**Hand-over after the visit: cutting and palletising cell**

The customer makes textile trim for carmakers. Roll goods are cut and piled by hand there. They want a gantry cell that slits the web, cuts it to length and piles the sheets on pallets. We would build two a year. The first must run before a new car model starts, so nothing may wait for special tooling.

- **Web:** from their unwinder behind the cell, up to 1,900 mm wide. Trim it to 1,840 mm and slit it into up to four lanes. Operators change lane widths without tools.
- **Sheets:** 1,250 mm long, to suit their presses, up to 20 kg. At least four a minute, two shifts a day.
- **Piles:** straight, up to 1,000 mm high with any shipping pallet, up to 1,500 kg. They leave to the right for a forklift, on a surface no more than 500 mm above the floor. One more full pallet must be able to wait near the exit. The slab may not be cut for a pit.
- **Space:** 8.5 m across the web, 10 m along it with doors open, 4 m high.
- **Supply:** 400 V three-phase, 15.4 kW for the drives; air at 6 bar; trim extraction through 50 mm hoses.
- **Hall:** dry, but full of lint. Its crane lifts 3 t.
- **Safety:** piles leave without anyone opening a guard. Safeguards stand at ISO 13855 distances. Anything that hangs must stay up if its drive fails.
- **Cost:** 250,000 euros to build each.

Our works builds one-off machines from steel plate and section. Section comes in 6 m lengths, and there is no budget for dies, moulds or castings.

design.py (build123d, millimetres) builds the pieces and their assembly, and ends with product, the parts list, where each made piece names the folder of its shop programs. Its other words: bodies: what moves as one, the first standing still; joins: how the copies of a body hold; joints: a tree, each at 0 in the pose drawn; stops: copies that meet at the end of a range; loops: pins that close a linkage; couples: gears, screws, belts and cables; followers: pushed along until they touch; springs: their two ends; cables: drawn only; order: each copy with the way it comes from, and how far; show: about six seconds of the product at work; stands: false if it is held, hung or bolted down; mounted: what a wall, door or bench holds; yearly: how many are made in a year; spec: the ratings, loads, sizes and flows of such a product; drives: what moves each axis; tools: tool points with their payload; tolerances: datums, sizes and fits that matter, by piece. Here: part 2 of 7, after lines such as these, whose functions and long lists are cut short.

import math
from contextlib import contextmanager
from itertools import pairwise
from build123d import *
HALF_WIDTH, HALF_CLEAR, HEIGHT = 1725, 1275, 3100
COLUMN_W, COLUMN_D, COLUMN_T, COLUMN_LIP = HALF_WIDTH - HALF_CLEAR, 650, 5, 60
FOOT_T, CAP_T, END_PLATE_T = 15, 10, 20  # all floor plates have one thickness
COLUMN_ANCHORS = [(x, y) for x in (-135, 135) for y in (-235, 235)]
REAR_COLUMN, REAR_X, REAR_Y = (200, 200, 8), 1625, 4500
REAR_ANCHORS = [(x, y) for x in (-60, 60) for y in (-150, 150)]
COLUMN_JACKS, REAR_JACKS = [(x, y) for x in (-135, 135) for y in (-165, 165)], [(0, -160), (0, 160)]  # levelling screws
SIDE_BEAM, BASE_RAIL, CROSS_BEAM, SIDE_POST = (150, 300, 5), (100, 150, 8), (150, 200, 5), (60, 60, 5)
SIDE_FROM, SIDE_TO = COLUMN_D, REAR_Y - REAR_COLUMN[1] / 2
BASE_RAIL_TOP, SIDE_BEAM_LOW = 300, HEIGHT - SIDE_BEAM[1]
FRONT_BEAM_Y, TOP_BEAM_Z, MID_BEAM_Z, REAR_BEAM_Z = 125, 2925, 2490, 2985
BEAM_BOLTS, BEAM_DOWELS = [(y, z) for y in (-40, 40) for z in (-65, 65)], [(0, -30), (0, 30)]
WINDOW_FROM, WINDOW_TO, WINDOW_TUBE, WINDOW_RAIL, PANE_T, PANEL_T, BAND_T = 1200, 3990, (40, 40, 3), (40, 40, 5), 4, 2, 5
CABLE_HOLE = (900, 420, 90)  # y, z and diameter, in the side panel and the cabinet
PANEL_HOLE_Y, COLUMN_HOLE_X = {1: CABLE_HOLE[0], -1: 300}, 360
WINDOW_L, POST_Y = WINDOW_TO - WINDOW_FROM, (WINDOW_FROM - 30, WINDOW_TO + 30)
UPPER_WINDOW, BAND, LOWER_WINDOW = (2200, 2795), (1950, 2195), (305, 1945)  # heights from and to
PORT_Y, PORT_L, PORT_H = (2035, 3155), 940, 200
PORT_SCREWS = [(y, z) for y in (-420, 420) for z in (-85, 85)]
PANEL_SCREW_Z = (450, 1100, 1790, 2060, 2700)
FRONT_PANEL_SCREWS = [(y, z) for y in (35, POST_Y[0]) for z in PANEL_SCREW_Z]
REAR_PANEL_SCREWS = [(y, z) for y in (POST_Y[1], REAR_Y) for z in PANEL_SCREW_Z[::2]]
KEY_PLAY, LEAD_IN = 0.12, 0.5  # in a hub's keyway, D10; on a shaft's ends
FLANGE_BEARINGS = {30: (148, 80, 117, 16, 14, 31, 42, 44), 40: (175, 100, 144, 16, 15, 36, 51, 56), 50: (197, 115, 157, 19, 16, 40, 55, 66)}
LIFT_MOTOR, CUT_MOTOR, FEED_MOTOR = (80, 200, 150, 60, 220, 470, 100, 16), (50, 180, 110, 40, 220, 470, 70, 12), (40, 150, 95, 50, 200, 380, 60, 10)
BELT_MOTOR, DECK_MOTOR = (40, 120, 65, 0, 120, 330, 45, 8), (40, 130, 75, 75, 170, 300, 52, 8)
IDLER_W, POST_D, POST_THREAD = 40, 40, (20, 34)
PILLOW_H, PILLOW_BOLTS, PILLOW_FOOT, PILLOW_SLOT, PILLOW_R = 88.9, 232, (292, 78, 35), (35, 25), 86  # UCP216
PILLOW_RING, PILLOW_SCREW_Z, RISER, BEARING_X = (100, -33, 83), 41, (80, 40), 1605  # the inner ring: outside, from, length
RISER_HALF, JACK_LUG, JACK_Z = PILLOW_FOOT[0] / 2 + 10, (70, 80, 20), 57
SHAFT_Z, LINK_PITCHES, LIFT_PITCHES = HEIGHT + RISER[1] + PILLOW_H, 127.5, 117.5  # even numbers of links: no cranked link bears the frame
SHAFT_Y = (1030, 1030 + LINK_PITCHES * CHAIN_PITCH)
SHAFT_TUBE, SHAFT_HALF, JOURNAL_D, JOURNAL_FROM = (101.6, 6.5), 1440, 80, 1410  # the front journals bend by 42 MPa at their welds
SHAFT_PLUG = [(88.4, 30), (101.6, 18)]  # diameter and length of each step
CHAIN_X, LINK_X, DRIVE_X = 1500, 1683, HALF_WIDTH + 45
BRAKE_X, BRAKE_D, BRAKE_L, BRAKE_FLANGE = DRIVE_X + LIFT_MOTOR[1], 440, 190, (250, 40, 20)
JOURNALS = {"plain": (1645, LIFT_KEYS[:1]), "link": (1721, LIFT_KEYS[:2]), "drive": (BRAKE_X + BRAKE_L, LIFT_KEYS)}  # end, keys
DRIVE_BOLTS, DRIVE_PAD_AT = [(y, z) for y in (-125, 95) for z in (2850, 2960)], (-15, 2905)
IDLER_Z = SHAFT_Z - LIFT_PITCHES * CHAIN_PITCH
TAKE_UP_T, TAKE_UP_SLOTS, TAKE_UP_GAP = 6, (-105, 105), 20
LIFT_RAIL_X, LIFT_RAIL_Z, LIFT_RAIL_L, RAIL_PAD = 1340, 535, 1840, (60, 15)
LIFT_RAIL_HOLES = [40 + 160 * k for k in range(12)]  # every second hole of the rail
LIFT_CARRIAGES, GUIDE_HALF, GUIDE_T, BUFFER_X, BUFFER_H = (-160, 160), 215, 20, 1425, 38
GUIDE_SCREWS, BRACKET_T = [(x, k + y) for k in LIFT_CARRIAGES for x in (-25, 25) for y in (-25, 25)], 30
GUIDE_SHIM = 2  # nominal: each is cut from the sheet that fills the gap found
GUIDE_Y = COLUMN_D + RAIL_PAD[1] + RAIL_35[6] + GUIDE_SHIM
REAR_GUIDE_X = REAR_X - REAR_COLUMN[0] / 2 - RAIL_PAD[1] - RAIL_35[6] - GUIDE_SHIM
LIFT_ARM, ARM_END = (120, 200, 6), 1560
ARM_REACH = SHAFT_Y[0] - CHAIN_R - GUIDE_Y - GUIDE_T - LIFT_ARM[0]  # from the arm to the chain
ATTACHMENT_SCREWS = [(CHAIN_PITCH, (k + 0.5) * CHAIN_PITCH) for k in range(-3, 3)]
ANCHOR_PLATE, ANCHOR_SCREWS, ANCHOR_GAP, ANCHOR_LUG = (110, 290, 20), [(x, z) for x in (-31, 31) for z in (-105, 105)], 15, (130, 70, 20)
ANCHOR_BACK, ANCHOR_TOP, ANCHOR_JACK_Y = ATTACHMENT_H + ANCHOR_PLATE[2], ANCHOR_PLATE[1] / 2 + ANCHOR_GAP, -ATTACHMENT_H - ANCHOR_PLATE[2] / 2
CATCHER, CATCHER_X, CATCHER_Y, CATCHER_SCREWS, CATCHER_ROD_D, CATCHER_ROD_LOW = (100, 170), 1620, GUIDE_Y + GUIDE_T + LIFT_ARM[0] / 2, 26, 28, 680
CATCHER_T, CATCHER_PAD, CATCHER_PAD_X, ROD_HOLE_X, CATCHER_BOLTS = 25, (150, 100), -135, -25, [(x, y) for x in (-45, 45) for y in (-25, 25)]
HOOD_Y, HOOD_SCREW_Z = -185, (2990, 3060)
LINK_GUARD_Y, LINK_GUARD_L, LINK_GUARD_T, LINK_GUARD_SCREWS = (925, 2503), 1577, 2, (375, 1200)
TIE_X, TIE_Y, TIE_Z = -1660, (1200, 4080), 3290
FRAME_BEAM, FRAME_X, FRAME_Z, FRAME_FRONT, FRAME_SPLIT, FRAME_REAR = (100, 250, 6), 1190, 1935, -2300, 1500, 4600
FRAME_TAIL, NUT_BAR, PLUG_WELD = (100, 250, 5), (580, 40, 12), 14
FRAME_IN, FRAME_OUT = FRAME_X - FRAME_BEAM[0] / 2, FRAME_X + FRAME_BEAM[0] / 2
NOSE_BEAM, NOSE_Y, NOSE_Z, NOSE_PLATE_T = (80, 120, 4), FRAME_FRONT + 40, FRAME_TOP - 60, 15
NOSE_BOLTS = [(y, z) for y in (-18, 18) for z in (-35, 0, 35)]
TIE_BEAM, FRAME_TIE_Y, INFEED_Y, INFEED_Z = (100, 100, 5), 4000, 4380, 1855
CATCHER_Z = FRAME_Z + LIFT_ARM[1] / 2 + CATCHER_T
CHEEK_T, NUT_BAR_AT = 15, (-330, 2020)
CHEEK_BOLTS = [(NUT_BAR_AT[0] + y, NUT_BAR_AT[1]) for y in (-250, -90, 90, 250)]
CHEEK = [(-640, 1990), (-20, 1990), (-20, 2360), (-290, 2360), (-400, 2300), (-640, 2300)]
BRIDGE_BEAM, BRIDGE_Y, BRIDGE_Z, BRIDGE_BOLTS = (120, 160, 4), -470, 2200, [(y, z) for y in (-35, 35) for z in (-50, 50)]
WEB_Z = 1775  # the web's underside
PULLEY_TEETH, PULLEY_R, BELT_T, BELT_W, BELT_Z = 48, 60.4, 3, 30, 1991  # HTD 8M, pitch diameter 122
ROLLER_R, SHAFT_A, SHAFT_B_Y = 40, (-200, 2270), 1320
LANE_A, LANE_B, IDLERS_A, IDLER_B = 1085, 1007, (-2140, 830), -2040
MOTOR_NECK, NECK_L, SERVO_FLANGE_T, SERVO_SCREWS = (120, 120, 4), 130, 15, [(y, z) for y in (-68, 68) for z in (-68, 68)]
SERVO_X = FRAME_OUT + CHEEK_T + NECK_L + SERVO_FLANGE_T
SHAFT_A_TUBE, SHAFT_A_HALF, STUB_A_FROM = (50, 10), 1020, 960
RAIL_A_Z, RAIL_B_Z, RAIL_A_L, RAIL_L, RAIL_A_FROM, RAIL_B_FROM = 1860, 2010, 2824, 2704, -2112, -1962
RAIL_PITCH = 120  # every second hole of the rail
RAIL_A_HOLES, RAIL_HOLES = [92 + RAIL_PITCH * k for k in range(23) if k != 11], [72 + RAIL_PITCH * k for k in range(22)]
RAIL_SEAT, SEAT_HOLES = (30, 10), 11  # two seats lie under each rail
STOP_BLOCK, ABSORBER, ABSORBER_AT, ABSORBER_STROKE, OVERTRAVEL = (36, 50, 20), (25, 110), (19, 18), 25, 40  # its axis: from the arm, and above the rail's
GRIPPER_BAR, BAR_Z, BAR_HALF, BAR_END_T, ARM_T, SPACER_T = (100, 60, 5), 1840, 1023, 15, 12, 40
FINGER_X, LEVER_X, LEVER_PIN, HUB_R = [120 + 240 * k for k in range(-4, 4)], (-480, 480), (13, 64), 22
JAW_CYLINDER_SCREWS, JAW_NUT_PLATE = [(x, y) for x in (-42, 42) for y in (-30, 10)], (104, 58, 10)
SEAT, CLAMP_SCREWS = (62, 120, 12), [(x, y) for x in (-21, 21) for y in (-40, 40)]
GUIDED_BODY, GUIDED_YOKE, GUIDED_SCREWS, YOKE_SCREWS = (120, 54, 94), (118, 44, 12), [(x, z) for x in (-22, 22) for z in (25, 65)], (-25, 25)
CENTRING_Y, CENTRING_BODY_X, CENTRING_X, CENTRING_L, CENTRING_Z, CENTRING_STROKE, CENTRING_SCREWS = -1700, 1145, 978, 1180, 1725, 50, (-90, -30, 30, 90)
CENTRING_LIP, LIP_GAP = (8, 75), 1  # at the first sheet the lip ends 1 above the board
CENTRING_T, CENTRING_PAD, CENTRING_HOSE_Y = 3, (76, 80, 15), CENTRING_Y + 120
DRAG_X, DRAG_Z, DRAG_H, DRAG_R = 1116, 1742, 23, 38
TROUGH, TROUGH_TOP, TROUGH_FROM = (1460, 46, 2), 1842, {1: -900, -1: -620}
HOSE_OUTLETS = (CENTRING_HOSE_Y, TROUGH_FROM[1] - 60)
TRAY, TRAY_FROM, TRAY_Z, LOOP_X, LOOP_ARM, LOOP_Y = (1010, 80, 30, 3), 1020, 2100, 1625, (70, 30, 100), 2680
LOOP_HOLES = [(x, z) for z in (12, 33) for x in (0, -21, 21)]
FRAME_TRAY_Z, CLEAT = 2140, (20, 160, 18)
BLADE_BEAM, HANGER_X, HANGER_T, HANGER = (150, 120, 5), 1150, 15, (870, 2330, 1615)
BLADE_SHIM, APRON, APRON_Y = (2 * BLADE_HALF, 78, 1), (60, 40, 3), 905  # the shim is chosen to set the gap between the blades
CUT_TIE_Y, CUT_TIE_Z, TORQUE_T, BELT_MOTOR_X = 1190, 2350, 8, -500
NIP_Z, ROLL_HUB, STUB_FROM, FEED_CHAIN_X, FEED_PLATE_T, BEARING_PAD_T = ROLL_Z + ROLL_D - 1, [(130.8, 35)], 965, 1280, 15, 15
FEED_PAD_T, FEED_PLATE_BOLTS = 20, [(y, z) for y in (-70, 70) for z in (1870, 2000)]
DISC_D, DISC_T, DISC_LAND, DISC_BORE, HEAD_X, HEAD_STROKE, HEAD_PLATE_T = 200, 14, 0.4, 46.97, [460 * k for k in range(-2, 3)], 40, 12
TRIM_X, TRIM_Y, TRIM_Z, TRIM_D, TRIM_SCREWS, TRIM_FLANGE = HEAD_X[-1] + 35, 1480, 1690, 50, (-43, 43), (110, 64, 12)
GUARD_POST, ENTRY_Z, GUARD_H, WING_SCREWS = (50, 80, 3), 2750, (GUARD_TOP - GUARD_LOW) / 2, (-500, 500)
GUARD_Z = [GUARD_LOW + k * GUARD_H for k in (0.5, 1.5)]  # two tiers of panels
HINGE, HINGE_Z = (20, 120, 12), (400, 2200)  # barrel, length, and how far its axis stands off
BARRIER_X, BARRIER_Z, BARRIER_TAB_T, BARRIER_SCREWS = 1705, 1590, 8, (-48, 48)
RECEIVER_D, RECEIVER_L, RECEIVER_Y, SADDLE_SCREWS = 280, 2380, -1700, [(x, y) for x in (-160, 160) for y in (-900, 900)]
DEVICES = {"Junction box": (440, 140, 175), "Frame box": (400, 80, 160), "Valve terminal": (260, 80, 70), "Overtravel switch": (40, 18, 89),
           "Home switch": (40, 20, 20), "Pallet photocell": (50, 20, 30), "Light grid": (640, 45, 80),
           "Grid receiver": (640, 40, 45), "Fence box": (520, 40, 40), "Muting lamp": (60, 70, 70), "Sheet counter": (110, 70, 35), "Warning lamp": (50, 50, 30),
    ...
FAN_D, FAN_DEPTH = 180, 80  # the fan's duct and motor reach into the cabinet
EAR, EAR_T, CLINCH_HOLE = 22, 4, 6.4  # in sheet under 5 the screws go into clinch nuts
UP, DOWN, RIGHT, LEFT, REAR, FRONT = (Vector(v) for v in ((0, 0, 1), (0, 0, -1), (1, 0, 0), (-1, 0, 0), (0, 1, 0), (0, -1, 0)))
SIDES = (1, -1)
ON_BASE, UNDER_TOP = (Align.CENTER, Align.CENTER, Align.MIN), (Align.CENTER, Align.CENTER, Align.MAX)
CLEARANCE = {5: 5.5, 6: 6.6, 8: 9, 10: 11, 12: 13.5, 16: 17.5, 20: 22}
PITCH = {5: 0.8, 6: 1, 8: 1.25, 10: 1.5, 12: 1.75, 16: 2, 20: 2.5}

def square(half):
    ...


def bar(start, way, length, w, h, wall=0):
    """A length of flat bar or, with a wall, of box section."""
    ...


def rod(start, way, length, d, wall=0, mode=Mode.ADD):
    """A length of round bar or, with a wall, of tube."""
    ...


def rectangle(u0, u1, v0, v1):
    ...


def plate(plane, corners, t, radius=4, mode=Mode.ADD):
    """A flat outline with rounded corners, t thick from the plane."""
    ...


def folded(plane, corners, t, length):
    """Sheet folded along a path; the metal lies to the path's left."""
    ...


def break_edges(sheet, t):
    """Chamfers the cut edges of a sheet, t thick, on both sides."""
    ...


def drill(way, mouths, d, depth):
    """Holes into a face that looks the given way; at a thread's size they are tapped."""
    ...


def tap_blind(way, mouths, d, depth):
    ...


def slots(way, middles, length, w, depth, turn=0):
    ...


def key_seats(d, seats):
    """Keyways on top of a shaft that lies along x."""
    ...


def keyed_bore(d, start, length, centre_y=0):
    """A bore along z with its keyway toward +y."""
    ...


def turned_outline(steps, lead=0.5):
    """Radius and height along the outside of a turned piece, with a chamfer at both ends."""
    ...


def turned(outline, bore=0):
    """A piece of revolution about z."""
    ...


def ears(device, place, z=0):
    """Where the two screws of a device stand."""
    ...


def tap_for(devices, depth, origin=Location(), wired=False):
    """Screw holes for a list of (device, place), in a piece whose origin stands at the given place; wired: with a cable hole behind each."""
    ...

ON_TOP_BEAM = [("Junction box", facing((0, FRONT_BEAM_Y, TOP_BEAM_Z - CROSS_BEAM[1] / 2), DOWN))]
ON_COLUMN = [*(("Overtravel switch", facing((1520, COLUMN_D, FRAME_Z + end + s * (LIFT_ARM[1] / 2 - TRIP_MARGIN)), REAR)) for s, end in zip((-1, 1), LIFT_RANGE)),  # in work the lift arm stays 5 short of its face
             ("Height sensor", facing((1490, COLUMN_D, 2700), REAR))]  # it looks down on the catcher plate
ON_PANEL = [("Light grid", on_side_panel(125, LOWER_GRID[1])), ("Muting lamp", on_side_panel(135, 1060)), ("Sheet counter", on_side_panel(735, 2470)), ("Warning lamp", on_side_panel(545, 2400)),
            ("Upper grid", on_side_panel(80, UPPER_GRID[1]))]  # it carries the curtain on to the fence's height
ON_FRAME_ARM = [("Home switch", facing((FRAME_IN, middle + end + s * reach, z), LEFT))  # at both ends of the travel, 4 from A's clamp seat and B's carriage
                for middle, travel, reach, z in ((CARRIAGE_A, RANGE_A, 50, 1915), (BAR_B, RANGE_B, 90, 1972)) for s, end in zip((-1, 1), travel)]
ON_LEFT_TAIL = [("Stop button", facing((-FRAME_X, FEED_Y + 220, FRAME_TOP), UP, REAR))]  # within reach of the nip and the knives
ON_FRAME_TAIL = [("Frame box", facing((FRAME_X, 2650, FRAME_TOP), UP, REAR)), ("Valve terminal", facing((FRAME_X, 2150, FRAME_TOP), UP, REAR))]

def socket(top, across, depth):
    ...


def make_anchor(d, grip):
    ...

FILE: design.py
def make_flange_housing(d):
    length, w, pitch, hole, flange, boss, _, rim = FLANGE_BEARINGS[d]
    tip = (length - pitch) / 2
    with BuildPart() as housing:
        plate(Plane.XY, [(-pitch / 2, -tip), (-w / 5, -0.45 * w), (w / 5, -0.45 * w), (pitch / 2, -tip), (pitch / 2, tip), (w / 5, 0.45 * w), (-w / 5, 0.45 * w), (-pitch / 2, tip)], flange, 0)
        with Locations((-pitch / 2, 0), (pitch / 2, 0)):
            Cylinder(tip, flange, align=ON_BASE)
        turned([(w / 2, 0), (w / 2, boss - 4), (w / 2 - 4, boss)])
        rod((0, 0, 0), UP, boss, rim + 0.1, mode=Mode.SUBTRACT)
        drill(UP, [(s * pitch / 2, 0, flange) for s in SIDES], hole, flange)
    return housing.part


def make_flange_ring(d):
    _, _, _, _, _, _, high, rim = FLANGE_BEARINGS[d]
    with BuildPart() as ring:
        rod((0, 0, 2), UP, high - 2, rim, (rim - d) / 2)
        drill(REAR, [(0, rim / 2, high - 5.5)], 6, rim / 2)
    return ring.part


def make_pillow_housing():
    """The shaft lies along z; the foot is toward -y."""
    (length, w, t), r = PILLOW_FOOT, PILLOW_R
    with BuildPart() as housing:
        plate(Plane.XZ.offset(PILLOW_H - t), rectangle(-length / 2, length / 2, -w / 2, w / 2), t, 15)
        with BuildSketch(Plane.XY.offset(-25)):
            Circle(r)
            Polygon((-r - 4, t - 5 - PILLOW_H), (r + 4, t - 5 - PILLOW_H), (r, 0), (-r, 0), align=None)
        extrude(amount=50)
        rod((0, r - 8, 0), REAR, 18, 8)  # grease nipple
        rod((0, 0, -w / 2), UP, w, PILLOW_RING[0] + 0.1, mode=Mode.SUBTRACT)
        slots(REAR, [(s * PILLOW_BOLTS / 2, t - PILLOW_H, 0) for s in SIDES], *PILLOW_SLOT, t)
    return housing.part


def make_pillow_ring():
    outside, start, length = PILLOW_RING
    with BuildPart() as ring:
        rod((0, 0, start), UP, length, outside, (outside - JOURNAL_D) / 2)
        drill(RIGHT, [(outside / 2, 0, PILLOW_SCREW_Z)], 8, 20)
    return ring.part


def rail_section(size, start, length, play=0, mode=Mode.ADD):
    w, h, waist = size[0] / 2 + play, size[1], size[2] / 2 + play
    half = [(w, -play), (w, 0.45 * h), (waist, 0.58 * h), (waist, 0.68 * h), (w, 0.8 * h), (w, h + play)]
    plate(Plane.YZ.offset(start), [*half, *((-y, z) for y, z in half[::-1])], length, 0, mode)


def carriage_threads(size):
    return [{"male": False, "d": size[3], "pitch": PITCH[size[3]], "from": [x, y, size[6]], "to": [x, y, size[6] - size[12]]} for x, y in square(size[11] / 2)]


def make_rail(size, start, length, holes):
    with BuildPart() as rail:
        rail_section(size, start, length)
        with Locations(*[(x, 0, size[1]) for x in holes]):
            CounterBoreHole(size[3] / 2 + 0.5, size[4] / 2, size[5])
    return rail.part


def make_carriage(size):
    high, gap, w, length, block, pitch, deep = size[6:]
    with BuildPart() as carriage:
        bar((0, 0, gap), UP, high - gap, block, w)
        bar((0, 0, gap), UP, high - gap - 2, length, w - 2)  # end caps with wipers
        rail_section(size, -length / 2, length, 0.15, Mode.SUBTRACT)
        drill(UP, [(x, y, high) for x, y in square(pitch / 2)], size[3], deep)
    return carriage.part


def motor_threads(size):
    _, w, _, _, _, _, half, d = size
    faces = ((0, 2 * d), (w, w - 2 * d)) if size == LIFT_MOTOR else ((0, 2 * d),)
    return [{"male": False, "d": d, "pitch": PITCH[d], "from": [x, y, a], "to": [x, y, b]} for x, y in square(half) for a, b in faces]


def make_geared_motor(size):
    """The output lies along z, the mounting face on z = 0, the motor along +x."""
    bore, w, half, drop, d, length, screws, thread = size
    axis = Vector(0, -drop, max(w / 2, d / 2 + 15))
    with BuildPart() as unit:
        plate(Plane.XY, rectangle(-half, half, -half - drop, half), w, half / 4)
        rod(axis + RIGHT * (half - 1), RIGHT, 21, d)  # where the motor is flanged on
        with BuildSketch(Plane.YZ.offset(half + 20)), Locations((axis.Y, axis.Z)):
            Circle(0.42 * d)
            with PolarLocations(0.44 * d, 16):
                Rectangle(0.09 * d, 4)  # cooling fins
        extrude(amount=0.6 * length)
        rod(axis + RIGHT * (half + 20 + 0.6 * length), RIGHT, 0.4 * length - 20, d)  # cowl over fan, brake and encoder
        bar(axis + Vector(half + 0.3 * length, 0, 0.3 * d), UP, 0.2 * d + 30, 0.5 * d, 0.5 * d)  # terminal box
        hollow_shaft_room(bore, w)
        for hole in motor_threads(size):
            drill(UP if hole["from"][2] else DOWN, [hole["from"]], thread, 2 * thread)
    return unit.part


def hollow_shaft_room(d, length):
    rod((0, 0, 0), UP, length, d + 20.2, mode=Mode.SUBTRACT)
    rod((0, 0, length / 2 - 15.1), UP, 30.2, 1.8 * d + 20.2, mode=Mode.SUBTRACT)


def make_hollow_shaft(d, length):
    with BuildPart() as shaft:
        rod((0, 0, 1), UP, length - 2, d + 20)
        rod((0, 0, length / 2 - 15), UP, 30, 1.8 * d + 20)
        keyed_bore(d, 0, length)
    return shaft.part


def make_inline_servo():
    with BuildPart() as servo:
        plate(Plane.XY, rectangle(-82, 82, -82, 82), 15, 12)
        turned([(60, 15), (60, 110), (80, 125), (80, 385), (70, 400)])
        bar((0, 70, 300), REAR, 40, 70, 90)  # power and encoder sockets
        hollow_shaft_room(30, 80)
        drill(UP, [(x, y, 15) for x, y in SERVO_SCREWS], 9, 15)
    return servo.part


def make_shaft_brake():
    w, t, grip = BRAKE_FLANGE
    with BuildPart() as brake:
        plate(Plane.XY, square(w / 2), t, 25)
        turned([(BRAKE_D / 2, t), (BRAKE_D / 2, BRAKE_L - 8), (BRAKE_D / 2 - 8, BRAKE_L)])
        hollow_shaft_room(JOURNAL_D, BRAKE_L)
        with Locations(*[(x, y, BRAKE_L) for x, y in square(LIFT_MOTOR[6])]):
            CounterBoreHole(CLEARANCE[16] / 2, 20, BRAKE_L - grip)
    return brake.part


CATCHER_THREADS = [{"male": False, "d": 8, "pitch": PITCH[8], "from": [x, y, 0], "to": [x, y, -18]} for x, y in square(CATCHER_SCREWS)]
ROD_SHOULDER, ROD_STUD = SIDE_BEAM_LOW - CATCHER_T - CATCHER_Z, (20, 22)


def make_safety_catcher():
    """Air holds its wedges open; without air they grip, and the harder the more the frame pulls. The origin is on its top face."""
    with BuildPart() as catcher:
        rod((0, 0, 0), DOWN, CATCHER[1], CATCHER[0], (CATCHER[0] - CATCHER_ROD_D - 0.2) / 2)
        drill(UP, [hole["from"] for hole in CATCHER_THREADS], 8, 18)
    return catcher.part


def make_catcher_rod():
    r, low, (d, length) = CATCHER_ROD_D / 2, CATCHER_ROD_LOW - CATCHER_Z, ROD_STUD
    with BuildPart() as piece:
        turned([(r - 2, low), (r, low + 4), (r, ROD_SHOULDER), (d / 2, ROD_SHOULDER), (d / 2, ROD_SHOULDER + length)])
    return piece.part


def pulley_rim(middle):
    """Teeth and flanges of an HTD 8M pulley about z."""
    with BuildSketch(Plane.XY.offset(middle - 17)) as rim:
        Circle(PULLEY_R)
        with PolarLocations(PULLEY_R, PULLEY_TEETH):
            Rectangle(6.8, 4.4, mode=Mode.SUBTRACT)
    extrude(rim.sketch, amount=34)
    for z in (middle - 18.5, middle + 17):
        rod((0, 0, z), UP, 1.5, 2 * PULLEY_R + 12)


def make_drive_pulley(d):
    with BuildPart() as pulley:
        pulley_rim(0)
        rod((0, 0, 18), UP, 20, d + 30)
        keyed_bore(d, -20, 60)
        drill(RIGHT, [(d / 2 + 15, 0, 28)], 8, 18)
    return pulley.part


def make_idler_pulley():
    with BuildPart() as pulley:
        pulley_rim(IDLER_W / 2)
        rod((0, 0, 0), UP, IDLER_W, 32.1, mode=Mode.SUBTRACT)
    return pulley.part


def make_belt_roller():
    with BuildPart() as roller:
        rod((0, 0, 2), UP, IDLER_W - 4, 2 * ROLLER_R, ROLLER_R - 16.05)
    return roller.part


def make_belt(front, rear, rises=False):
    """The belt's back in the plane of y and z; belt A rises to its shaft between two rollers.
    Its ends meet in the tension clamp."""
    with BuildPart() as belt:
        with BuildSketch(Plane.YZ):
            for r, mode in ((PULLEY_R + BELT_T, Mode.ADD), (PULLEY_R, Mode.SUBTRACT)):
                (y, z), bend = SHAFT_A, PULLEY_R + BELT_T + ROLLER_R - r
                with BuildLine():
                    Line((front, BELT_Z - r), (rear, BELT_Z - r))
                    ThreePointArc((rear, BELT_Z - r), (rear + r, BELT_Z), (rear, BELT_Z + r))
                    ThreePointArc((front, BELT_Z + r), (front - r, BELT_Z), (front, BELT_Z - r))
                    if rises:
                        FilletPolyline((rear, BELT_Z + r), (y + r, BELT_Z + r), (y + r, z), radius=bend)
                        ThreePointArc((y + r, z), (y, z + r), (y - r, z))
                        FilletPolyline((y - r, z), (y - r, BELT_Z + r), (front, BELT_Z + r), radius=bend)
                    else:
                        Line((rear, BELT_Z + r), (front, BELT_Z + r))
                make_face(mode=mode)
        extrude(amount=BELT_W / 2, both=True)
    return belt.part


def make_belt_clamp():
    with BuildPart() as clamp:
        bar((0, 0, 0), UP, 15, SEAT[0] - 6, SEAT[1])
        plate(Plane.XY, rectangle(-BELT_W / 2 - 1, BELT_W / 2 + 1, -SEAT[1], SEAT[1]), BELT_T, 0, Mode.SUBTRACT)
        with Locations((0, 0, BELT_T)), GridLocations(1, 8, 1, 14):
            Box(BELT_W + 2, 4.4, 3.4, align=ON_BASE, mode=Mode.SUBTRACT)
        for y in (-22, 22):
            bar((0, y, 15), UP, 12, 20, 14)
        rod((0, -40, 21), REAR, 80, 8)  # draw screw
        drill(UP, [(x, y, 15) for x, y in CLAMP_SCREWS], 6.6, 15)
    return clamp.part


GUIDE_RODS, YOKE_THREADS = (-43, 0, 43), [{"male": False, "d": 8, "pitch": PITCH[8], "from": [x, 0, 0], "to": [x, 0, GUIDED_YOKE[2]]} for x in YOKE_SCREWS]


def make_guided_body():
    """The rods leave at z = 0, toward -z."""
    w, t, length = GUIDED_BODY
    with BuildPart() as body:
        plate(Plane.XY, rectangle(-w / 2, w / 2, -t / 2, t / 2), length, 5)
        drill(DOWN, [(x, 0, 0) for x in GUIDE_RODS], 16.1, length - 4)
        drill(FRONT, [(x, -t / 2, z) for x, z in GUIDED_SCREWS], 9, t)
    return body.part


def make_guided_yoke():
    w, t, high = GUIDED_YOKE
    with BuildPart() as yoke:
        plate(Plane.XY, rectangle(-w / 2, w / 2, -t / 2, t / 2), high, 5)
        for x in GUIDE_RODS:
            rod((x, 0, high), UP, GUIDED_BODY[2] - 5, 16)
        drill(DOWN, [(x, 0, 0) for x in YOKE_SCREWS], 8, high)
    return yoke.part


def make_jaw_cylinder():
    """The origin is on the rod's axis, over the middle of the gripper bar."""
    foot = GRIPPER_BAR[1] / 2 - LEVER_PIN[1]
    with BuildPart() as body:
        plate(Plane.XZ.offset(-30), rectangle(-32, 32, -32, 32), 80, 6)
        plate(Plane.XY.offset(foot), rectangle(-52, 52, -42, 22), 8)
        drill(REAR, [(0, 30, 0)], 20.1, 70)
        drill(UP, [(x, y, foot + 8) for x, y in JAW_CYLINDER_SCREWS], 6.6, 8)
    return body.part


def make_jaw_rod():
    """The origin is the middle of the clevis pin."""
    with BuildPart() as piston_rod:
        rod((0, -30, 0), FRONT, 85, 20)
        bar((0, -36, 0), REAR, 48, 30, 22)
        plate(Plane.XY.offset(-11), rectangle(-8, 8, -26, 12), 22, 0, Mode.SUBTRACT)
        rod((-15, 0, 0), RIGHT, 30, 10)
    return piston_rod.part


def make_slitting_disc():
    r, flank = DISC_D / 2, (DISC_T - DISC_LAND) / 2 / math.tan(math.radians(30))
    with BuildPart() as disc:
        turned([(r - flank, 0), (r, (DISC_T - DISC_LAND) / 2), (r, (DISC_T + DISC_LAND) / 2), (r - flank, DISC_T)], DISC_BORE)
    return disc.part


TRIM_THREADS = [{"male": False, "d": 6, "pitch": PITCH[6], "from": [x, 0, 0], "to": [x, 0, TRIM_FLANGE[2]]} for x in TRIM_SCREWS]


def make_trim_elbow():
    """Its flange lies on z = 0; its mouth looks along y, at the table's underside."""
    (w, h, t), reach, high = TRIM_FLANGE, HANGER_X - TRIM_X, WEB_Z - TRIM_Z - 4
    with BuildPart() as elbow:
        with BuildLine(Plane.YZ) as path:
            FilletPolyline((0, 0), (0, reach), (high, reach), radius=70)
        with BuildSketch() as section:
            Circle(TRIM_D / 2 + 3)
            Circle(TRIM_D / 2, mode=Mode.SUBTRACT)
        sweep(section.sketch, path.line)
        plate(Plane.XY, rectangle(-w / 2, w / 2, -h / 2, h / 2), t, 10)
        drill(DOWN, [(0, 0, 0)], TRIM_D, t)
        drill(DOWN, [hole["from"] for hole in TRIM_THREADS], 6, t)
    return elbow.part


def make_buffer():
    with BuildPart() as buffer:
        turned([(5, -15), (5, 0), (31.5, 0), (31.5, BUFFER_H - 6), (26, BUFFER_H)])
    return buffer.part


def make_grease_nipple():
    with BuildPart() as nipple:
        turned([(3, -5.5), (3, 3), (2.2, 5), (3.25, 7.5), (2, 10)])
        with BuildSketch():
            RegularPolygon(3.5, 6, major_radius=False)
        extrude(amount=3)
    return nipple.part


def make_glazing_screw():
    with BuildPart() as screw:
        turned([(2.5, -10.4), (2.5, 0), (9, 0), (9, 1.6), (4.75, 1.6), (4.75, 2.4), (2.25, 4.35)])
        socket(4.35, 3, 1.7)
    return screw.part


def make_cable_bush(d, length, collar=3):
    with BuildPart() as bush:
        turned([(d / 2 - 0.8, -length), (d / 2, 2 - length), (d / 2, 0), (d / 2 + 4, 0), (d / 2 + 4, collar)], d - 4)
    return bush.part


def make_shock_absorber():
    (d, length), nut = ABSORBER, STOP_BLOCK[2]
    with BuildPart() as body:
        turned([(d / 2, 0), (d / 2, nut), (16, nut), (16, nut + 8), (d / 2, nut + 8), (d / 2, length)])
        drill(DOWN, [(0, 0, 0)], 8.1, 20)
        rod((0, 0, 20), UP, ABSORBER_STROKE + 20, 16.1, mode=Mode.SUBTRACT)
    return body.part


def make_absorber_plunger():
    """Its own spring holds it out."""
    with BuildPart() as plunger:
        turned([(4, -ABSORBER_STROKE), (4, 20), (8, 20), (8, 40)])
    return plunger.part


def make_centring_lip():
    """It bends aside if the frame overtravels onto the board."""
    return plain_plate(CENTRING_LIP[0], CENTRING_L, CENTRING_LIP[1], 0)


def make_cable_cleat():
    w, length, high = CLEAT
    with BuildPart() as cleat:
        bar((0, -length / 2, high / 2), REAR, length, w, high, 1.5)
    return cleat.part


def make_door_hinge():
    """The fixed half, with its headed pin on the z axis."""
    d, length, off = HINGE
    with BuildPart() as half:
        turned([(d / 2, 0), (d / 2, length / 2), (5, length / 2), (5, length + 0.2), (8, length + 0.2), (8, length + 3)])
        plate(Plane.XY, rectangle(0, 42, -off, 5 - off), length / 2 - 1, 0)
    return half.part


def make_hinge_leaf():
    d, length, off = HINGE
    with BuildPart() as half:
        rod((0, 0, length / 2), UP, length / 2, d, d / 2 - 5.05)
        plate(Plane.XY.offset(length / 2 + 1), rectangle(-50, 0, -off, 5 - off), length / 2 - 1, 0)
    return half.part


def make_loop_clamp():
    with BuildPart() as clamp:
        plate(Plane.XY, rectangle(-33, 33, -15, 15), 45, 3)
        drill(REAR, [(x, 15, z) for x, z in LOOP_HOLES], 16, 30)
    return clamp.part


def make_earth_stud():
    with BuildPart() as stud:
        add(make_anchor(6, 2))
        rod((0, 0, 0), UP, 2, 30)
    return stud.part


def make_clinch_nut():
    with BuildPart() as nut:
        turned([(CLINCH_HOLE / 2, -0.9), (CLINCH_HOLE / 2, 0), (4.35, 0), (4.35, 2)], 5)
    return nut.part


def make_rail_stop():
    with BuildPart() as stop:
        plate(Plane.XY, rectangle(-12, 12, -20, 20), 13, 3)
        drill(UP, [(0, 0, 13)], 6.6, 13)
    return stop.part


def make_clamping_lever():
    with BuildPart() as lever:
        turned([(3.4, 0), (4, 0.6), (4, 63), (9, 63), (9, 90), (7, 93)])
        bar((0, 0, 85), REAR, 65, 12, 9)
    return lever.part


def make_air_receiver():
    axis = RECEIVER_D / 2 + 30
    with BuildPart() as receiver:
        rod((0, -RECEIVER_L / 2, axis), REAR, RECEIVER_L, RECEIVER_D)
        fillet(receiver.edges().filter_by(GeomType.CIRCLE), 90)
        for y in sorted({y for _, y in SADDLE_SCREWS}):
            bar((0, y, 0), UP, 6, 350, 70)
            bar((0, y + 30, 0), UP, axis - 40, 180, 8)
        drill(UP, [(x, y, 6) for x, y in SADDLE_SCREWS], 6.6, 6)
    return receiver.part


def make_device(name):
    """A housing with a recessed face, standing on z = 0, with an ear at each end."""
    length, w, high = DEVICES[name]
    with BuildPart() as device:
        plate(Plane.XY, rectangle(-length / 2, length / 2, -w / 2, w / 2), high, min(w, length) / 8)
        bar((0, 0, 0), UP, EAR_T, length + 2 * EAR, min(w / 2 + 6, 30))
        drill(UP, ears(name, Location(), EAR_T), CLEARANCE[8 if name == "Floor box" else 5], EAR_T)
        if name in ("Stop button", "Reset button", "Muting lamp", "Warning lamp", "Isolator"):
            turned([(0.25 * w, high), (0.25 * w, high + 6), (0.4 * w, high + 6), (0.4 * w, high + 16), (0.25 * w, high + 21)])
        elif name == "Filter fan":
            with GridLocations(18, 1, 10, 1):
                Box(10, 0.8 * w, high, align=ON_BASE, mode=Mode.SUBTRACT)
            rod((0, 0, 0), DOWN, FAN_DEPTH, FAN_D, 4)
            rod((0, 0, 0), DOWN, FAN_DEPTH, 64)
        elif name.endswith(("row", "terminal", "breakers")):
            with Locations((0, 0, high)), GridLocations(18, 1, int(length / 18) - 1, 1):
                Box(2, w, 24, mode=Mode.SUBTRACT)
        else:
            plate(Plane.XY.offset(high - 1.5), rectangle(-0.42 * length, 0.42 * length, -0.36 * w, 0.36 * w), 1.5, 2, Mode.SUBTRACT)
    return device.part


# ---------------------------------------------------------------- Portal

def plain_box(section, length):
    """A plain length of box section along z; the section's height lies along y."""
    with BuildPart() as piece:
        bar((0, 0, 0), UP, length, *section)
    return piece.part


def plain_plate(w, h, t, radius=4):
    """A plain plate about the origin, t thick along z."""
    with BuildPart() as piece:
        plate(Plane.XY, rectangle(-w / 2, w / 2, -h / 2, h / 2), t, radius)
    return piece.part


def plain_rod(d, length, wall=0):
    with BuildPart() as piece:
        rod((0, 0, 0), UP, length, d, wall)
    return piece.part


def drilled_plate(w, h, t, points, d, radius=4):
    with BuildPart() as piece:
        plate(Plane.XY, rectangle(-w / 2, w / 2, -h / 2, h / 2), t, radius)
        drill(UP, [(x, y, t) for x, y in points], d, t)
    return piece.part


def cover_sheet(w, h, t, screws=(), radius=4):
    """A flat sheet with broken edges, for the outside."""
    with BuildPart() as piece:
        plate(Plane.XY, rectangle(-w / 2, w / 2, -h / 2, h / 2), t, radius)
        break_edges(piece, t)
        if screws:
            drill(UP, [(x, y, t) for x, y in screws], 6.6, t)
    return piece.part


def front_column(side):
    """A channel that opens outward; the side panel closes it. The origin is under its inner front corner."""
    w, d, t = COLUMN_W, COLUMN_D, COLUMN_T
    with BuildPart() as column:
        folded(Plane.XY.offset(FOOT_T), [(w, d - COLUMN_LIP), (w, d), (0, d), (0, 0), (w, 0), (w, COLUMN_LIP)], t, HEIGHT - FOOT_T - CAP_T)
        for pattern, hole in ((BEAM_BOLTS, 17.5), (BEAM_DOWELS, 12)):
            drill(LEFT, [(0, FRONT_BEAM_Y + y, level + z) for level in (TOP_BEAM_Z, MID_BEAM_Z) for y, z in pattern], hole, t)
        drill(LEFT, [(0, FRONT_BEAM_Y, TOP_BEAM_Z)], 25, t)  # cable way into the top beam
        slots(LEFT, [(0, 410, 1500)], 260, 130, t, 90)  # hand hole
        drill(REAR, [(COLUMN_HOLE_X, d, CABLE_HOLE[1])], CABLE_HOLE[2], t)
        drill(RIGHT, [(w, FRONT_PANEL_SCREWS[0][0], z) for z in PANEL_SCREW_Z], 5, t)
        if side > 0:
            drill(FRONT, [(BARRIER_X - HALF_CLEAR, 0, BARRIER_Z + z) for z in BARRIER_SCREWS], 5, t)
            tap_for(ON_COLUMN, t, Pos(HALF_CLEAR, 0, 0), wired=True)
        else:
            mirror(about=Plane.YZ, mode=Mode.REPLACE)
    return column.part


def make_right_column():
    return front_column(1)


def make_left_column():
    return front_column(-1)


def base_plate(w, deep, holes, jacks):
    with BuildPart() as base:
        plate(Plane.XY, rectangle(-w / 2, w / 2, -deep / 2, deep / 2), FOOT_T, 10)
        for pattern, hole in ((holes, 22), (jacks, 16)):
            drill(UP, [(x, y, FOOT_T) for x, y in pattern], hole, FOOT_T)
    return base.part


def make_column_base():
    return base_plate(COLUMN_W, COLUMN_D, COLUMN_ANCHORS, COLUMN_JACKS)


def make_column_cap():
    return plain_plate(COLUMN_W, COLUMN_D, CAP_T, 10)


def make_rear_base():
    return base_plate(REAR_COLUMN[0], 380, REAR_ANCHORS, REAR_JACKS)


def make_rear_cap():
    return plain_plate(*REAR_COLUMN[:2], CAP_T, 16)


def make_rear_column():
    half, wall = REAR_COLUMN[0] / 2, REAR_COLUMN[2]
    with BuildPart() as column:
        bar((0, 0, FOOT_T), UP, HEIGHT - FOOT_T - CAP_T, *REAR_COLUMN)
        for pattern, hole, access in ((BEAM_BOLTS, 17.5, 25), (BEAM_DOWELS, 12, 13.5)):
            drill(LEFT, [(-half, y, REAR_BEAM_Z + z) for y, z in pattern], hole, wall)
            drill(RIGHT, [(half, y, REAR_BEAM_Z + z) for y, z in pattern], access, wall)
        drill(RIGHT, [(half, 0, z) for z in PANEL_SCREW_Z[::2]], 5, wall)
        for way in (FRONT, REAR):  # for the rear guard, whichever side the column stands on
            drill(way, [way * half + UP * (tier + z) for tier in GUARD_Z for z in WING_SCREWS], 5, wall)
    return column.part


def side_beam(side):
    """The origin is on the floor, under the beam's outer face."""
    w, h, wall = SIDE_BEAM
    with BuildPart() as beam:
        bar((-w / 2, SIDE_FROM, HEIGHT - h / 2), REAR, SIDE_TO - SIDE_FROM, *SIDE_BEAM)
        drill(LEFT, [(-w, y + HOOD_Y - 35, z) for y in SHAFT_Y for z in HOOD_SCREW_Z], 5, wall)
        if side > 0:
            drill(UP, [(-35, start + y, HEIGHT) for start in LINK_GUARD_Y for y in LINK_GUARD_SCREWS], 5, wall)
        else:
            mirror(about=Plane.YZ, mode=Mode.REPLACE)
    return beam.part


def make_right_side_beam():
    return side_beam(1)


def make_left_side_beam():
    return side_beam(-1)


def make_right_base_rail():
    return base_rail(1)


def make_left_base_rail():
    return base_rail(-1)


def base_rail(side):
    w, h, wall = BASE_RAIL
    with BuildPart() as rail:
        bar((-w / 2, SIDE_FROM, BASE_RAIL_TOP - h / 2), REAR, SIDE_TO - SIDE_FROM, *BASE_RAIL)
        drill(LEFT, [(-w, y + k, IDLER_Z) for y in SHAFT_Y for k in TAKE_UP_SLOTS], 8, wall)
        drill(UP, [(22 - w, y, BASE_RAIL_TOP) for y in SHAFT_Y], 8, wall)
        if side < 0:
            mirror(about=Plane.YZ, mode=Mode.REPLACE)
    return rail.part


def stile_screws(window):
    return window[0] + 120, window[1] - 120


def make_side_post():
    half, wall = SIDE_POST[0] / 2, SIDE_POST[2]
    with BuildPart() as post:
        bar((0, 0, BASE_RAIL_TOP), UP, SIDE_BEAM_LOW - BASE_RAIL_TOP, *SIDE_POST)
        drill(RIGHT, [(half, 0, z) for z in PANEL_SCREW_Z], 5, wall)
        for way in (FRONT, REAR):
            drill(way, [way * half + Vector(half - WINDOW_TUBE[0] / 2, 0, z) for z in (*stile_screws(UPPER_WINDOW), *stile_screws(LOWER_WINDOW))], 5, wall)
    return post.part


def make_window_band():
    """The white band between the side windows, with its two ports; it is centred on the origin."""
    half, middle = (BAND[1] - BAND[0]) / 2, (WINDOW_FROM + WINDOW_TO) / 2
    with BuildPart() as band:
        folded(Plane.XZ.offset(-WINDOW_L / 2), [(-40, -half), (0, -half), (0, half), (-40, half)], BAND_T, WINDOW_L)
        for y in PORT_Y:
            plate(Plane.YZ.offset(-BAND_T), rectangle(y - middle - PORT_L / 2 + 30, y - middle + PORT_L / 2 - 30, 30 - PORT_H / 2, PORT_H / 2 - 30), BAND_T, 25, Mode.SUBTRACT)
            drill(RIGHT, [(0, y - middle + u, v) for u, v in PORT_SCREWS], 5, BAND_T)
    return band.part


def make_port_pane():
    return drilled_plate(PORT_L, PORT_H, PANE_T, PORT_SCREWS, 8, 40)


def make_port_frame():
    with BuildPart() as frame:
        plate(Plane.XY, rectangle(-PORT_L / 2, PORT_L / 2, -PORT_H / 2, PORT_H / 2), PANEL_T, 40)
        plate(Plane.XY, rectangle(30 - PORT_L / 2, PORT_L / 2 - 30, 30 - PORT_H / 2, PORT_H / 2 - 30), PANEL_T, 25, Mode.SUBTRACT)
        break_edges(frame, PANEL_T)
        drill(UP, [(x, y, PANEL_T) for x, y in PORT_SCREWS], 6.6, PANEL_T)
    return frame.part


def pane_screws(w, h, inset=20):
    """Three screws along the top of a pane and three along its bottom."""
    return [(x, y) for x in (60 - w / 2, 0, w / 2 - 60) for y in (inset - h / 2, h / 2 - inset)]


def pane(w, h):
    return drilled_plate(w, h, PANE_T, pane_screws(w, h), 8)


PANE_W, PANE_AT = WINDOW_L / 2 - 10, (-WINDOW_L / 4, WINDOW_L / 4)


def make_upper_pane():
    return pane(PANE_W, UPPER_WINDOW[1] - UPPER_WINDOW[0])


def make_lower_pane():
    return pane(PANE_W, LOWER_WINDOW[1] - LOWER_WINDOW[0])


def make_mullion():
    return plain_box(WINDOW_TUBE, LOWER_WINDOW[1] - LOWER_WINDOW[0] - 2 * WINDOW_TUBE[1])

def make_window_rail():
    with BuildPart() as rail:
        bar((0, -WINDOW_L / 2, 0), REAR, WINDOW_L, *WINDOW_RAIL)
        drill(LEFT, [(-WINDOW_RAIL[0] / 2, middle + y, 0) for middle in PANE_AT for y, _ in pane_screws(PANE_W, 0)[::2]], 5, WINDOW_RAIL[2])
    return rail.part


def stile(window):
    w = WINDOW_TUBE[1]
    with BuildPart() as piece:
        bar((0, 0, window[0] + w), UP, window[1] - window[0] - 2 * w, *WINDOW_TUBE)
        for way, hole in ((FRONT, 6.6), (REAR, 11)):  # the screws go in through the inner wall
            drill(way, [way * w / 2 + UP * z for z in stile_screws(window)], hole, WINDOW_TUBE[2])
    return piece.part


def make_upper_stile():
    return stile(UPPER_WINDOW)


def make_lower_stile():
    return stile(LOWER_WINDOW)


def make_right_panel():
    return front_panel(1)


def make_left_panel():
    return front_panel(-1)


def front_panel(side):
    with BuildPart() as panel:
        plate(Plane.YZ, rectangle(10, WINDOW_FROM, 30, HEIGHT - CAP_T), PANEL_T)
        break_edges(panel, PANEL_T)
        drill(RIGHT, [(PANEL_T, y, z) for y, z in FRONT_PANEL_SCREWS], 6.6, PANEL_T)
        drill(RIGHT, [(PANEL_T, PANEL_HOLE_Y[side], CABLE_HOLE[1])], CABLE_HOLE[2], PANEL_T)
        if side > 0:
            tap_for(ON_PANEL, PANEL_T, Pos(HALF_WIDTH, 0, 0), wired=True)
    return panel.part


def make_rear_panel():
    with BuildPart() as panel:
        plate(Plane.YZ, rectangle(WINDOW_TO, REAR_Y + 80, 30, SIDE_BEAM_LOW), PANEL_T)
        break_edges(panel, PANEL_T)
        drill(RIGHT, [(PANEL_T, y, z) for y, z in REAR_PANEL_SCREWS], 6.6, PANEL_T)
    return panel.part


FRONT_BEAM_HALF, REAR_BEAM_HALF = HALF_CLEAR - END_PLATE_T, REAR_X - REAR_COLUMN[0] / 2 - END_PLATE_T


def make_middle_beam():
    return plain_box(CROSS_BEAM, 2 * FRONT_BEAM_HALF)


def make_rear_beam():
    return plain_box(CROSS_BEAM, 2 * REAR_BEAM_HALF)


def make_top_beam():
    with BuildPart() as beam:
        bar((-FRONT_BEAM_HALF, 0, 0), RIGHT, 2 * FRONT_BEAM_HALF, *CROSS_BEAM)
        tap_for(ON_TOP_BEAM, CROSS_BEAM[2], Pos(0, FRONT_BEAM_Y, TOP_BEAM_Z), wired=True)
    return beam.part


def make_beam_end():
    with BuildPart() as end:
        plate(Plane.XY, rectangle(-CROSS_BEAM[0] / 2, CROSS_BEAM[0] / 2, -CROSS_BEAM[1] / 2, CROSS_BEAM[1] / 2), END_PLATE_T, 10)
        for pattern, hole in ((BEAM_BOLTS, 16), (BEAM_DOWELS, 12), ([(0, 0)], 25)):
            drill(UP, [(x, y, END_PLATE_T) for x, y in pattern], hole, END_PLATE_T)
    return end.part


# ---------------------------------------------------------------- Lift

def make_rail_pad():
    """Its face is milled and drilled after the side frame is welded."""
    with BuildPart() as pad:
        bar((0, 0, -RAIL_PAD[1] / 2), RIGHT, LIFT_RAIL_L, *RAIL_PAD)
        drill(UP, [(x, 0, 0) for x in LIFT_RAIL_HOLES], 8, RAIL_PAD[1])
    return pad.part


def make_buffer_bracket():
    reach = GUIDE_Y + GUIDE_T / 2 - COLUMN_D
    with BuildPart() as bracket:
        bar((0, -reach, BRACKET_T / 2), REAR, reach + 35, 80, BRACKET_T)
        drill(UP, [(0, 0, BRACKET_T)], 10, BRACKET_T)
    return bracket.part


def make_gusset():
    with BuildPart() as gusset:
        plate(Plane.YZ.offset(-7.5), [(0, 0), (110, 0), (110, 15), (15, 200), (0, 200)], 15, 3)
    return gusset.part


def make_bearing_riser():
    with BuildPart() as riser:
        bar((0, -RISER_HALF, RISER[1] / 2), REAR, 2 * RISER_HALF, *RISER)
        drill(UP, [(0, s * PILLOW_BOLTS / 2, RISER[1]) for s in SIDES], 20, RISER[1])
    return riser.part


def make_jack_lug():
    return drilled_plate(*JACK_LUG, [(0, JACK_Z - JACK_LUG[1] / 2)], 16)


def make_tie_rod():
    return plain_rod(25, TIE_Y[1] - TIE_Y[0] + 15)


def make_tie_post():
    with BuildPart() as post:
        plate(Plane.XY, [(-50, 0), (50, 0), (28, TIE_Z - HEIGHT + 30), (-28, TIE_Z - HEIGHT + 30)], 15)
        drill(UP, [(0, TIE_Z - HEIGHT, 15)], 25, 15)
    return post.part


def make_shaft_tube():
    return plain_rod(SHAFT_TUBE[0], 2 * SHAFT_HALF, SHAFT_TUBE[1])


def make_shaft_plug():
    with BuildPart() as plug:
        turned(turned_outline(SHAFT_PLUG), JOURNAL_D)
    return plug.part


def keyed_bar(d, start, end, keys, play=0):
    """Bright bar h8 along x, for bores H7, with a lead-in at both ends and its keyways in line; each hub is pushed on until it covers its key."""
    with BuildPart() as shaft:
        rod((start, 0, 0), RIGHT, end - start, d - play)
        chamfer(shaft.edges().filter_by(GeomType.CIRCLE), LEAD_IN)
        if keys:
            key_seats(d, keys)
    return shaft.part


def make_plain_journal():
    return keyed_bar(JOURNAL_D, JOURNAL_FROM, *JOURNALS["plain"])


def make_link_journal():
    return keyed_bar(JOURNAL_D, JOURNAL_FROM, *JOURNALS["link"])


def make_drive_journal():
    return keyed_bar(JOURNAL_D, JOURNAL_FROM, *JOURNALS["drive"])


def make_drive_pad():
    return drilled_plate(280, 190, 25, [(y - DRIVE_PAD_AT[0], z - DRIVE_PAD_AT[1]) for y, z in DRIVE_BOLTS], 16)


def make_drive_plate():
    with BuildPart() as piece:
        plate(Plane.XY, rectangle(-160, 150, 2810 - SHAFT_Z, 150), 20, 20)
        drill(UP, [(x, y, 20) for x, y in square(LIFT_MOTOR[6])] + [(y, z - SHAFT_Z, 20) for y, z in DRIVE_BOLTS], 17.5, 20)
        drill(UP, [(0, 0, 20)], JOURNAL_D + 16, 20)
    return piece.part


def make_take_up():
    """It slides on the base rail's inner face; the screw in its flange draws the idler down."""
    t, top = TAKE_UP_T, BASE_RAIL_TOP + TAKE_UP_GAP - IDLER_Z
    with BuildPart() as bracket:
        folded(Plane.XZ.offset(-122), [(0, -70), (0, top), (38, top)], t, 244)
        slots(LEFT, [(-t, y, 0) for y in TAKE_UP_SLOTS], 40, 9, t, 90)
        drill(UP, [(22, 0, top + t)], 9, t)
    return bracket.part


POSTS = {"Lift idler post": HALF_WIDTH - BASE_RAIL[0] - TAKE_UP_T - CHAIN_X - IDLER_W / 2, "Short idler post": FRAME_IN - LANE_A - IDLER_W / 2,
         "Long idler post": FRAME_IN - LANE_B - IDLER_W / 2, "Roller post": FRAME_OUT - LANE_A - IDLER_W / 2}


def idler_post(name):
    length = POSTS[name]
    with BuildPart() as post:
        rod((0, 0, 0), UP, length, POST_D)
        if length < 2 * POST_THREAD[1]:
            drill(UP, [(0, 0, length)], POST_THREAD[0], length)
        else:
            tap_blind(UP, [(0, 0, length)], *POST_THREAD)
    return post.part


def make_lift_idler_post():
    return idler_post("Lift idler post")


def make_short_idler_post():
    return idler_post("Short idler post")


def make_long_idler_post():
    return idler_post("Long idler post")


def make_roller_post():
    return idler_post("Roller post")


def make_right_chain_hood():
    return chain_hood(1)


def make_left_chain_hood():
    return chain_hood(-1)


def chain_hood(side):
    """It hangs before the sprocket and the chain's front run. The origin is under the shaft, on the side beam's inner face."""
    with BuildPart() as hood:
        folded(Plane.XY.offset(2950), [(0, HOOD_Y - 60), (0, HOOD_Y), (-105, HOOD_Y), (-105, HOOD_Y + 115)], 2, 340)
        drill(LEFT, [(-2, HOOD_Y - 35, z) for z in HOOD_SCREW_Z], 6.6, 2)
        if side < 0:
            mirror(about=Plane.YZ, mode=Mode.REPLACE)
    return hood.part


def make_link_guard():
    """Two of them, end to end, cover the chain between the lift shafts."""
    high, t = 230, LINK_GUARD_T
    with BuildPart() as guard:
        folded(Plane.XZ.offset(-LINK_GUARD_L), [(-65, 0), (0, 0), (0, high), (-77, high)], t, LINK_GUARD_L)
        drill(UP, [(-35, y, t) for y in LINK_GUARD_SCREWS], 6.6, t)
        drill(UP, [(-35, y, high) for y in LINK_GUARD_SCREWS], 18, t)  # for the key
    return guard.part


# ---------------------------------------------------------------- Lifting frame

# Per gripper: its rail, where that begins, its height, length and holes
GRIPPER_RAILS = {"A": ("Rail A", RAIL_A_FROM, RAIL_A_Z, RAIL_A_L, RAIL_A_HOLES),
                 "B": ("Gripper rail", RAIL_B_FROM, RAIL_B_Z, RAIL_L, RAIL_HOLES)}


def frame_arm(side):
    w, h, wall = FRAME_BEAM
    with BuildPart() as arm:
        bar((0, FRAME_FRONT, 0), REAR, FRAME_SPLIT - FRAME_FRONT, *FRAME_BEAM)
        for way, hole in ((LEFT, 11), (RIGHT, 17)):  # the nose beam's screws go in through the outer wall
            drill(way, [way * w / 2 + Vector(0, NOSE_Y + y, NOSE_Z + z - FRAME_Z) for y, z in NOSE_BOLTS], hole, wall)
        drill(RIGHT, [(w / 2, y, z - FRAME_Z) for y, z in CHEEK_BOLTS], CLEARANCE[16], wall)
        drill(RIGHT, [(w / 2, NUT_BAR_AT[0] + y, NUT_BAR_AT[1] - FRAME_Z) for y in (-170, 170)], PLUG_WELD, wall)  # plug welds of the nut bar
        if side > 0:
            drill(DOWN, [(0, y, -h / 2) for y in HOSE_OUTLETS], 25, wall)
            tap_for(ON_FRAME_ARM, wall, Pos(FRAME_X, 0, FRAME_Z), wired=True)
        else:
            mirror(about=Plane.YZ, mode=Mode.REPLACE)
    return arm.part


def make_right_frame_arm():
    return frame_arm(1)


def make_left_frame_arm():
    return frame_arm(-1)


def make_right_frame_tail():
    return frame_tail(1)


def make_left_frame_tail():
    return frame_tail(-1)


def frame_tail(side):
    """Butt-welded to the arm, as no bar is long enough for both."""
    with BuildPart() as tail:
        bar((0, FRAME_SPLIT, 0), REAR, FRAME_REAR - FRAME_SPLIT, *FRAME_TAIL)
        tap_for(ON_FRAME_TAIL if side > 0 else ON_LEFT_TAIL, FRAME_TAIL[2], Pos(side * FRAME_X, 0, FRAME_Z), wired=side > 0)
    return tail.part


def make_nut_bar():
    return drilled_plate(*NUT_BAR, [(y - NUT_BAR_AT[0], 0) for y, _ in CHEEK_BOLTS], 16)


def make_centring_pad():
    return drilled_plate(*CENTRING_PAD, [(CENTRING_BODY_X + x - FRAME_X, y) for y, x in GUIDED_SCREWS], 8)


def make_feed_pad():
    return drilled_plate(190, 180, FEED_PAD_T, [(y, z - FRAME_Z) for y, z in FEED_PLATE_BOLTS], 12)


def make_loop_arm():
    return plain_box(LOOP_ARM[:2], LOOP_ARM[2])


def make_cable_tray():
    return pan(*TRAY)


def make_rail_seat():
    """All eight are milled and drilled in one setting after the frame is welded and stress-relieved."""
    with BuildPart() as seat:
        bar((-RAIL_PITCH / 2, 0, -RAIL_SEAT[1] / 2), RIGHT, SEAT_HOLES * RAIL_PITCH, *RAIL_SEAT)
        drill(UP, [(k * RAIL_PITCH, 0, 0) for k in range(SEAT_HOLES)], 6, RAIL_SEAT[1])
    return seat.part


def make_stop_block():
    """A shock absorber is screwed through it on the z axis; its edge toward +x is welded to the frame arm."""
    w, h, t = STOP_BLOCK
    with BuildPart() as block:
        bar((ABSORBER_AT[0], 0, t / 2), LEFT, w, h, t)
        drill(UP, [(0, 0, t)], ABSORBER[0], t)
    return block.part


def make_chain_trough():
    """The origin is on the floor, under the arm's inner face."""
    length, w, t = TROUGH
    low = DRAG_Z - DRAG_H / 2 - t
    with BuildPart() as trough:
        folded(Plane.XZ.offset(-length / 2), [(-w, low + 25), (-w, low), (0, low), (0, TROUGH_TOP)], t, length)
    return trough.part


def make_apron():
    return plain_box(APRON, 2 * HANGER_X)


def make_frame_cap():
    return plain_plate(*FRAME_BEAM[:2], 5, 10)


def make_nose_beam():
    return plain_box(NOSE_BEAM, 2 * (FRAME_IN - NOSE_PLATE_T))


def make_nose_plate():
    return drilled_plate(*NOSE_BEAM[:2], NOSE_PLATE_T, NOSE_BOLTS, 10, 8)


def make_frame_tie():
    return plain_box(TIE_BEAM, 2 * FRAME_IN)


def make_lift_arm():
    return plain_box(LIFT_ARM, ARM_END - FRAME_OUT)


def make_guide_arm():
    return plain_box(LIFT_ARM, REAR_GUIDE_X - GUIDE_T - FRAME_OUT)


def make_guide_shim():
    return drilled_plate(70, 2 * GUIDE_HALF, GUIDE_SHIM, GUIDE_SCREWS, 11)


def make_guide_plate():
    with BuildPart() as piece:
        plate(Plane.XY, rectangle(-60, 120, -GUIDE_HALF, GUIDE_HALF), GUIDE_T, 8)
        drill(UP, [(x, y, GUIDE_T) for x, y in GUIDE_SCREWS], 9, GUIDE_T)
    return piece.part


def make_chain_anchor():
    """The anchor plate slides on its back. The origin is on the chain's pitch line."""
    low = -ANCHOR_PLATE[1] / 2
    with BuildPart() as anchor:
        folded(Plane.XY.offset(low), [(60, -ARM_REACH), (60, -ANCHOR_BACK), (-60, -ANCHOR_BACK), (-60, -ARM_REACH)], 8, ANCHOR_TOP - low)
        drill(REAR, [(x, -ANCHOR_BACK, z) for x, z in ANCHOR_SCREWS], 12, 8)
    return anchor.part


def make_anchor_plate():
    """The lift chain's attachment links are screwed to it."""
    w, h, t = ANCHOR_PLATE
    with BuildPart() as slider:
        plate(Plane.XY, rectangle(-w / 2, w / 2, -h / 2, h / 2), t)
        slots(UP, [(x, y, t) for x, y in ANCHOR_SCREWS], 40, 14.5, t, 90)
        drill(UP, [(s * x, y, t) for s in SIDES for x, y in ATTACHMENT_SCREWS], 6, t)
    return slider.part


def make_anchor_lug():
    """The origin is under the jack screw."""
    w, deep, t = ANCHOR_LUG
    with BuildPart() as lug:
        plate(Plane.XY, rectangle(-w / 2, w / 2, 12 - deep, 12), t)
        drill(UP, [(0, 0, t)], 12, t)
    return lug.part


def make_catcher_pad():
    """On the lift arm it takes the catcher plate, under the side beam the rod."""
    with BuildPart() as pad:
        add(drilled_plate(*CATCHER_PAD, CATCHER_T, CATCHER_BOLTS, 16))
        drill(UP, [(ROD_HOLE_X, 0, CATCHER_T)], ROD_STUD[0], CATCHER_T)
    return pad.part


def make_catcher_plate():
    """The frame rests on the catcher by this fork. The origin is on the rod."""
    t, half = CATCHER_T, CATCHER[0] / 2
    with BuildPart() as fork:
        plate(Plane.XY, rectangle(CATCHER_PAD_X - CATCHER_PAD[0] / 2, half, -half, half), t, 8)
        slots(UP, [(half, 0, t)], 2 * half + CATCHER_ROD_D + 4, CATCHER_ROD_D + 4, t)
        drill(UP, [(CATCHER_PAD_X + x, y, t) for x, y in CATCHER_BOLTS], 18.5, t)  # wide, to line the catcher up on its rod
        drill(UP, [(x, y, t) for x, y in square(CATCHER_SCREWS)], 9, t)
    return fork.part


def bearing_holes(d):
    return [(s * FLANGE_BEARINGS[d][2] / 2, 0) for s in SIDES]


def make_cheek():
    with BuildPart() as cheek:
        plate(Plane.YZ, CHEEK, CHEEK_T, 15)
        drill(RIGHT, [(CHEEK_T, y, z) for y, z in CHEEK_BOLTS], CLEARANCE[16], CHEEK_T)
        drill(RIGHT, [(CHEEK_T, BRIDGE_Y + y, BRIDGE_Z + z) for y, z in BRIDGE_BOLTS], 11, CHEEK_T)
        drill(RIGHT, [(CHEEK_T, SHAFT_A[0] + y, SHAFT_A[1]) for y, _ in bearing_holes(30)], 12, CHEEK_T)
        drill(RIGHT, [(CHEEK_T, *SHAFT_A)], 45, CHEEK_T)
    return cheek.part


def make_bridge_beam():
    return plain_box(BRIDGE_BEAM, 2 * (FRAME_OUT - NOSE_PLATE_T))


def make_bridge_plate():
    return drilled_plate(*BRIDGE_BEAM[:2], NOSE_PLATE_T, BRIDGE_BOLTS, 10, 8)


def make_motor_neck():
    return plain_box(MOTOR_NECK, NECK_L)


def make_motor_flange():
    with BuildPart() as flange:
        plate(Plane.XY, square(82), SERVO_FLANGE_T, 12)
        drill(UP, [(x, y, SERVO_FLANGE_T) for x, y in SERVO_SCREWS], 8, SERVO_FLANGE_T)
        drill(UP, [(0, 0, SERVO_FLANGE_T)], 60, SERVO_FLANGE_T)
    return flange.part


STUBS_A = {"Plain stub A": (FRAME_OUT - 2, [(LANE_A + 10, 40)]), "Drive stub A": (SERVO_X + 76, [(LANE_A + 10, 40), (SERVO_X + 45, 40)])}  # end, keys
SHAFT_B_D, SHAFT_B = BELT_MOTOR[0], (1122, [(-LANE_B - 10, 45), (BELT_MOTOR_X + 60, 80), (LANE_B + 10, 45)])


def make_shaft_a_tube():
    return plain_rod(SHAFT_A_TUBE[0], 2 * SHAFT_A_HALF, SHAFT_A_TUBE[1])


def make_plain_stub_a():
    return keyed_bar(30, STUB_A_FROM, *STUBS_A["Plain stub A"])


def make_drive_stub_a():
    return keyed_bar(30, STUB_A_FROM, *STUBS_A["Drive stub A"])


def make_shaft_b():
    return keyed_bar(SHAFT_B_D, -SHAFT_B[0], *SHAFT_B)


def make_bearing_pad():
    return drilled_plate(190, 80, BEARING_PAD_T, bearing_holes(40), 12)
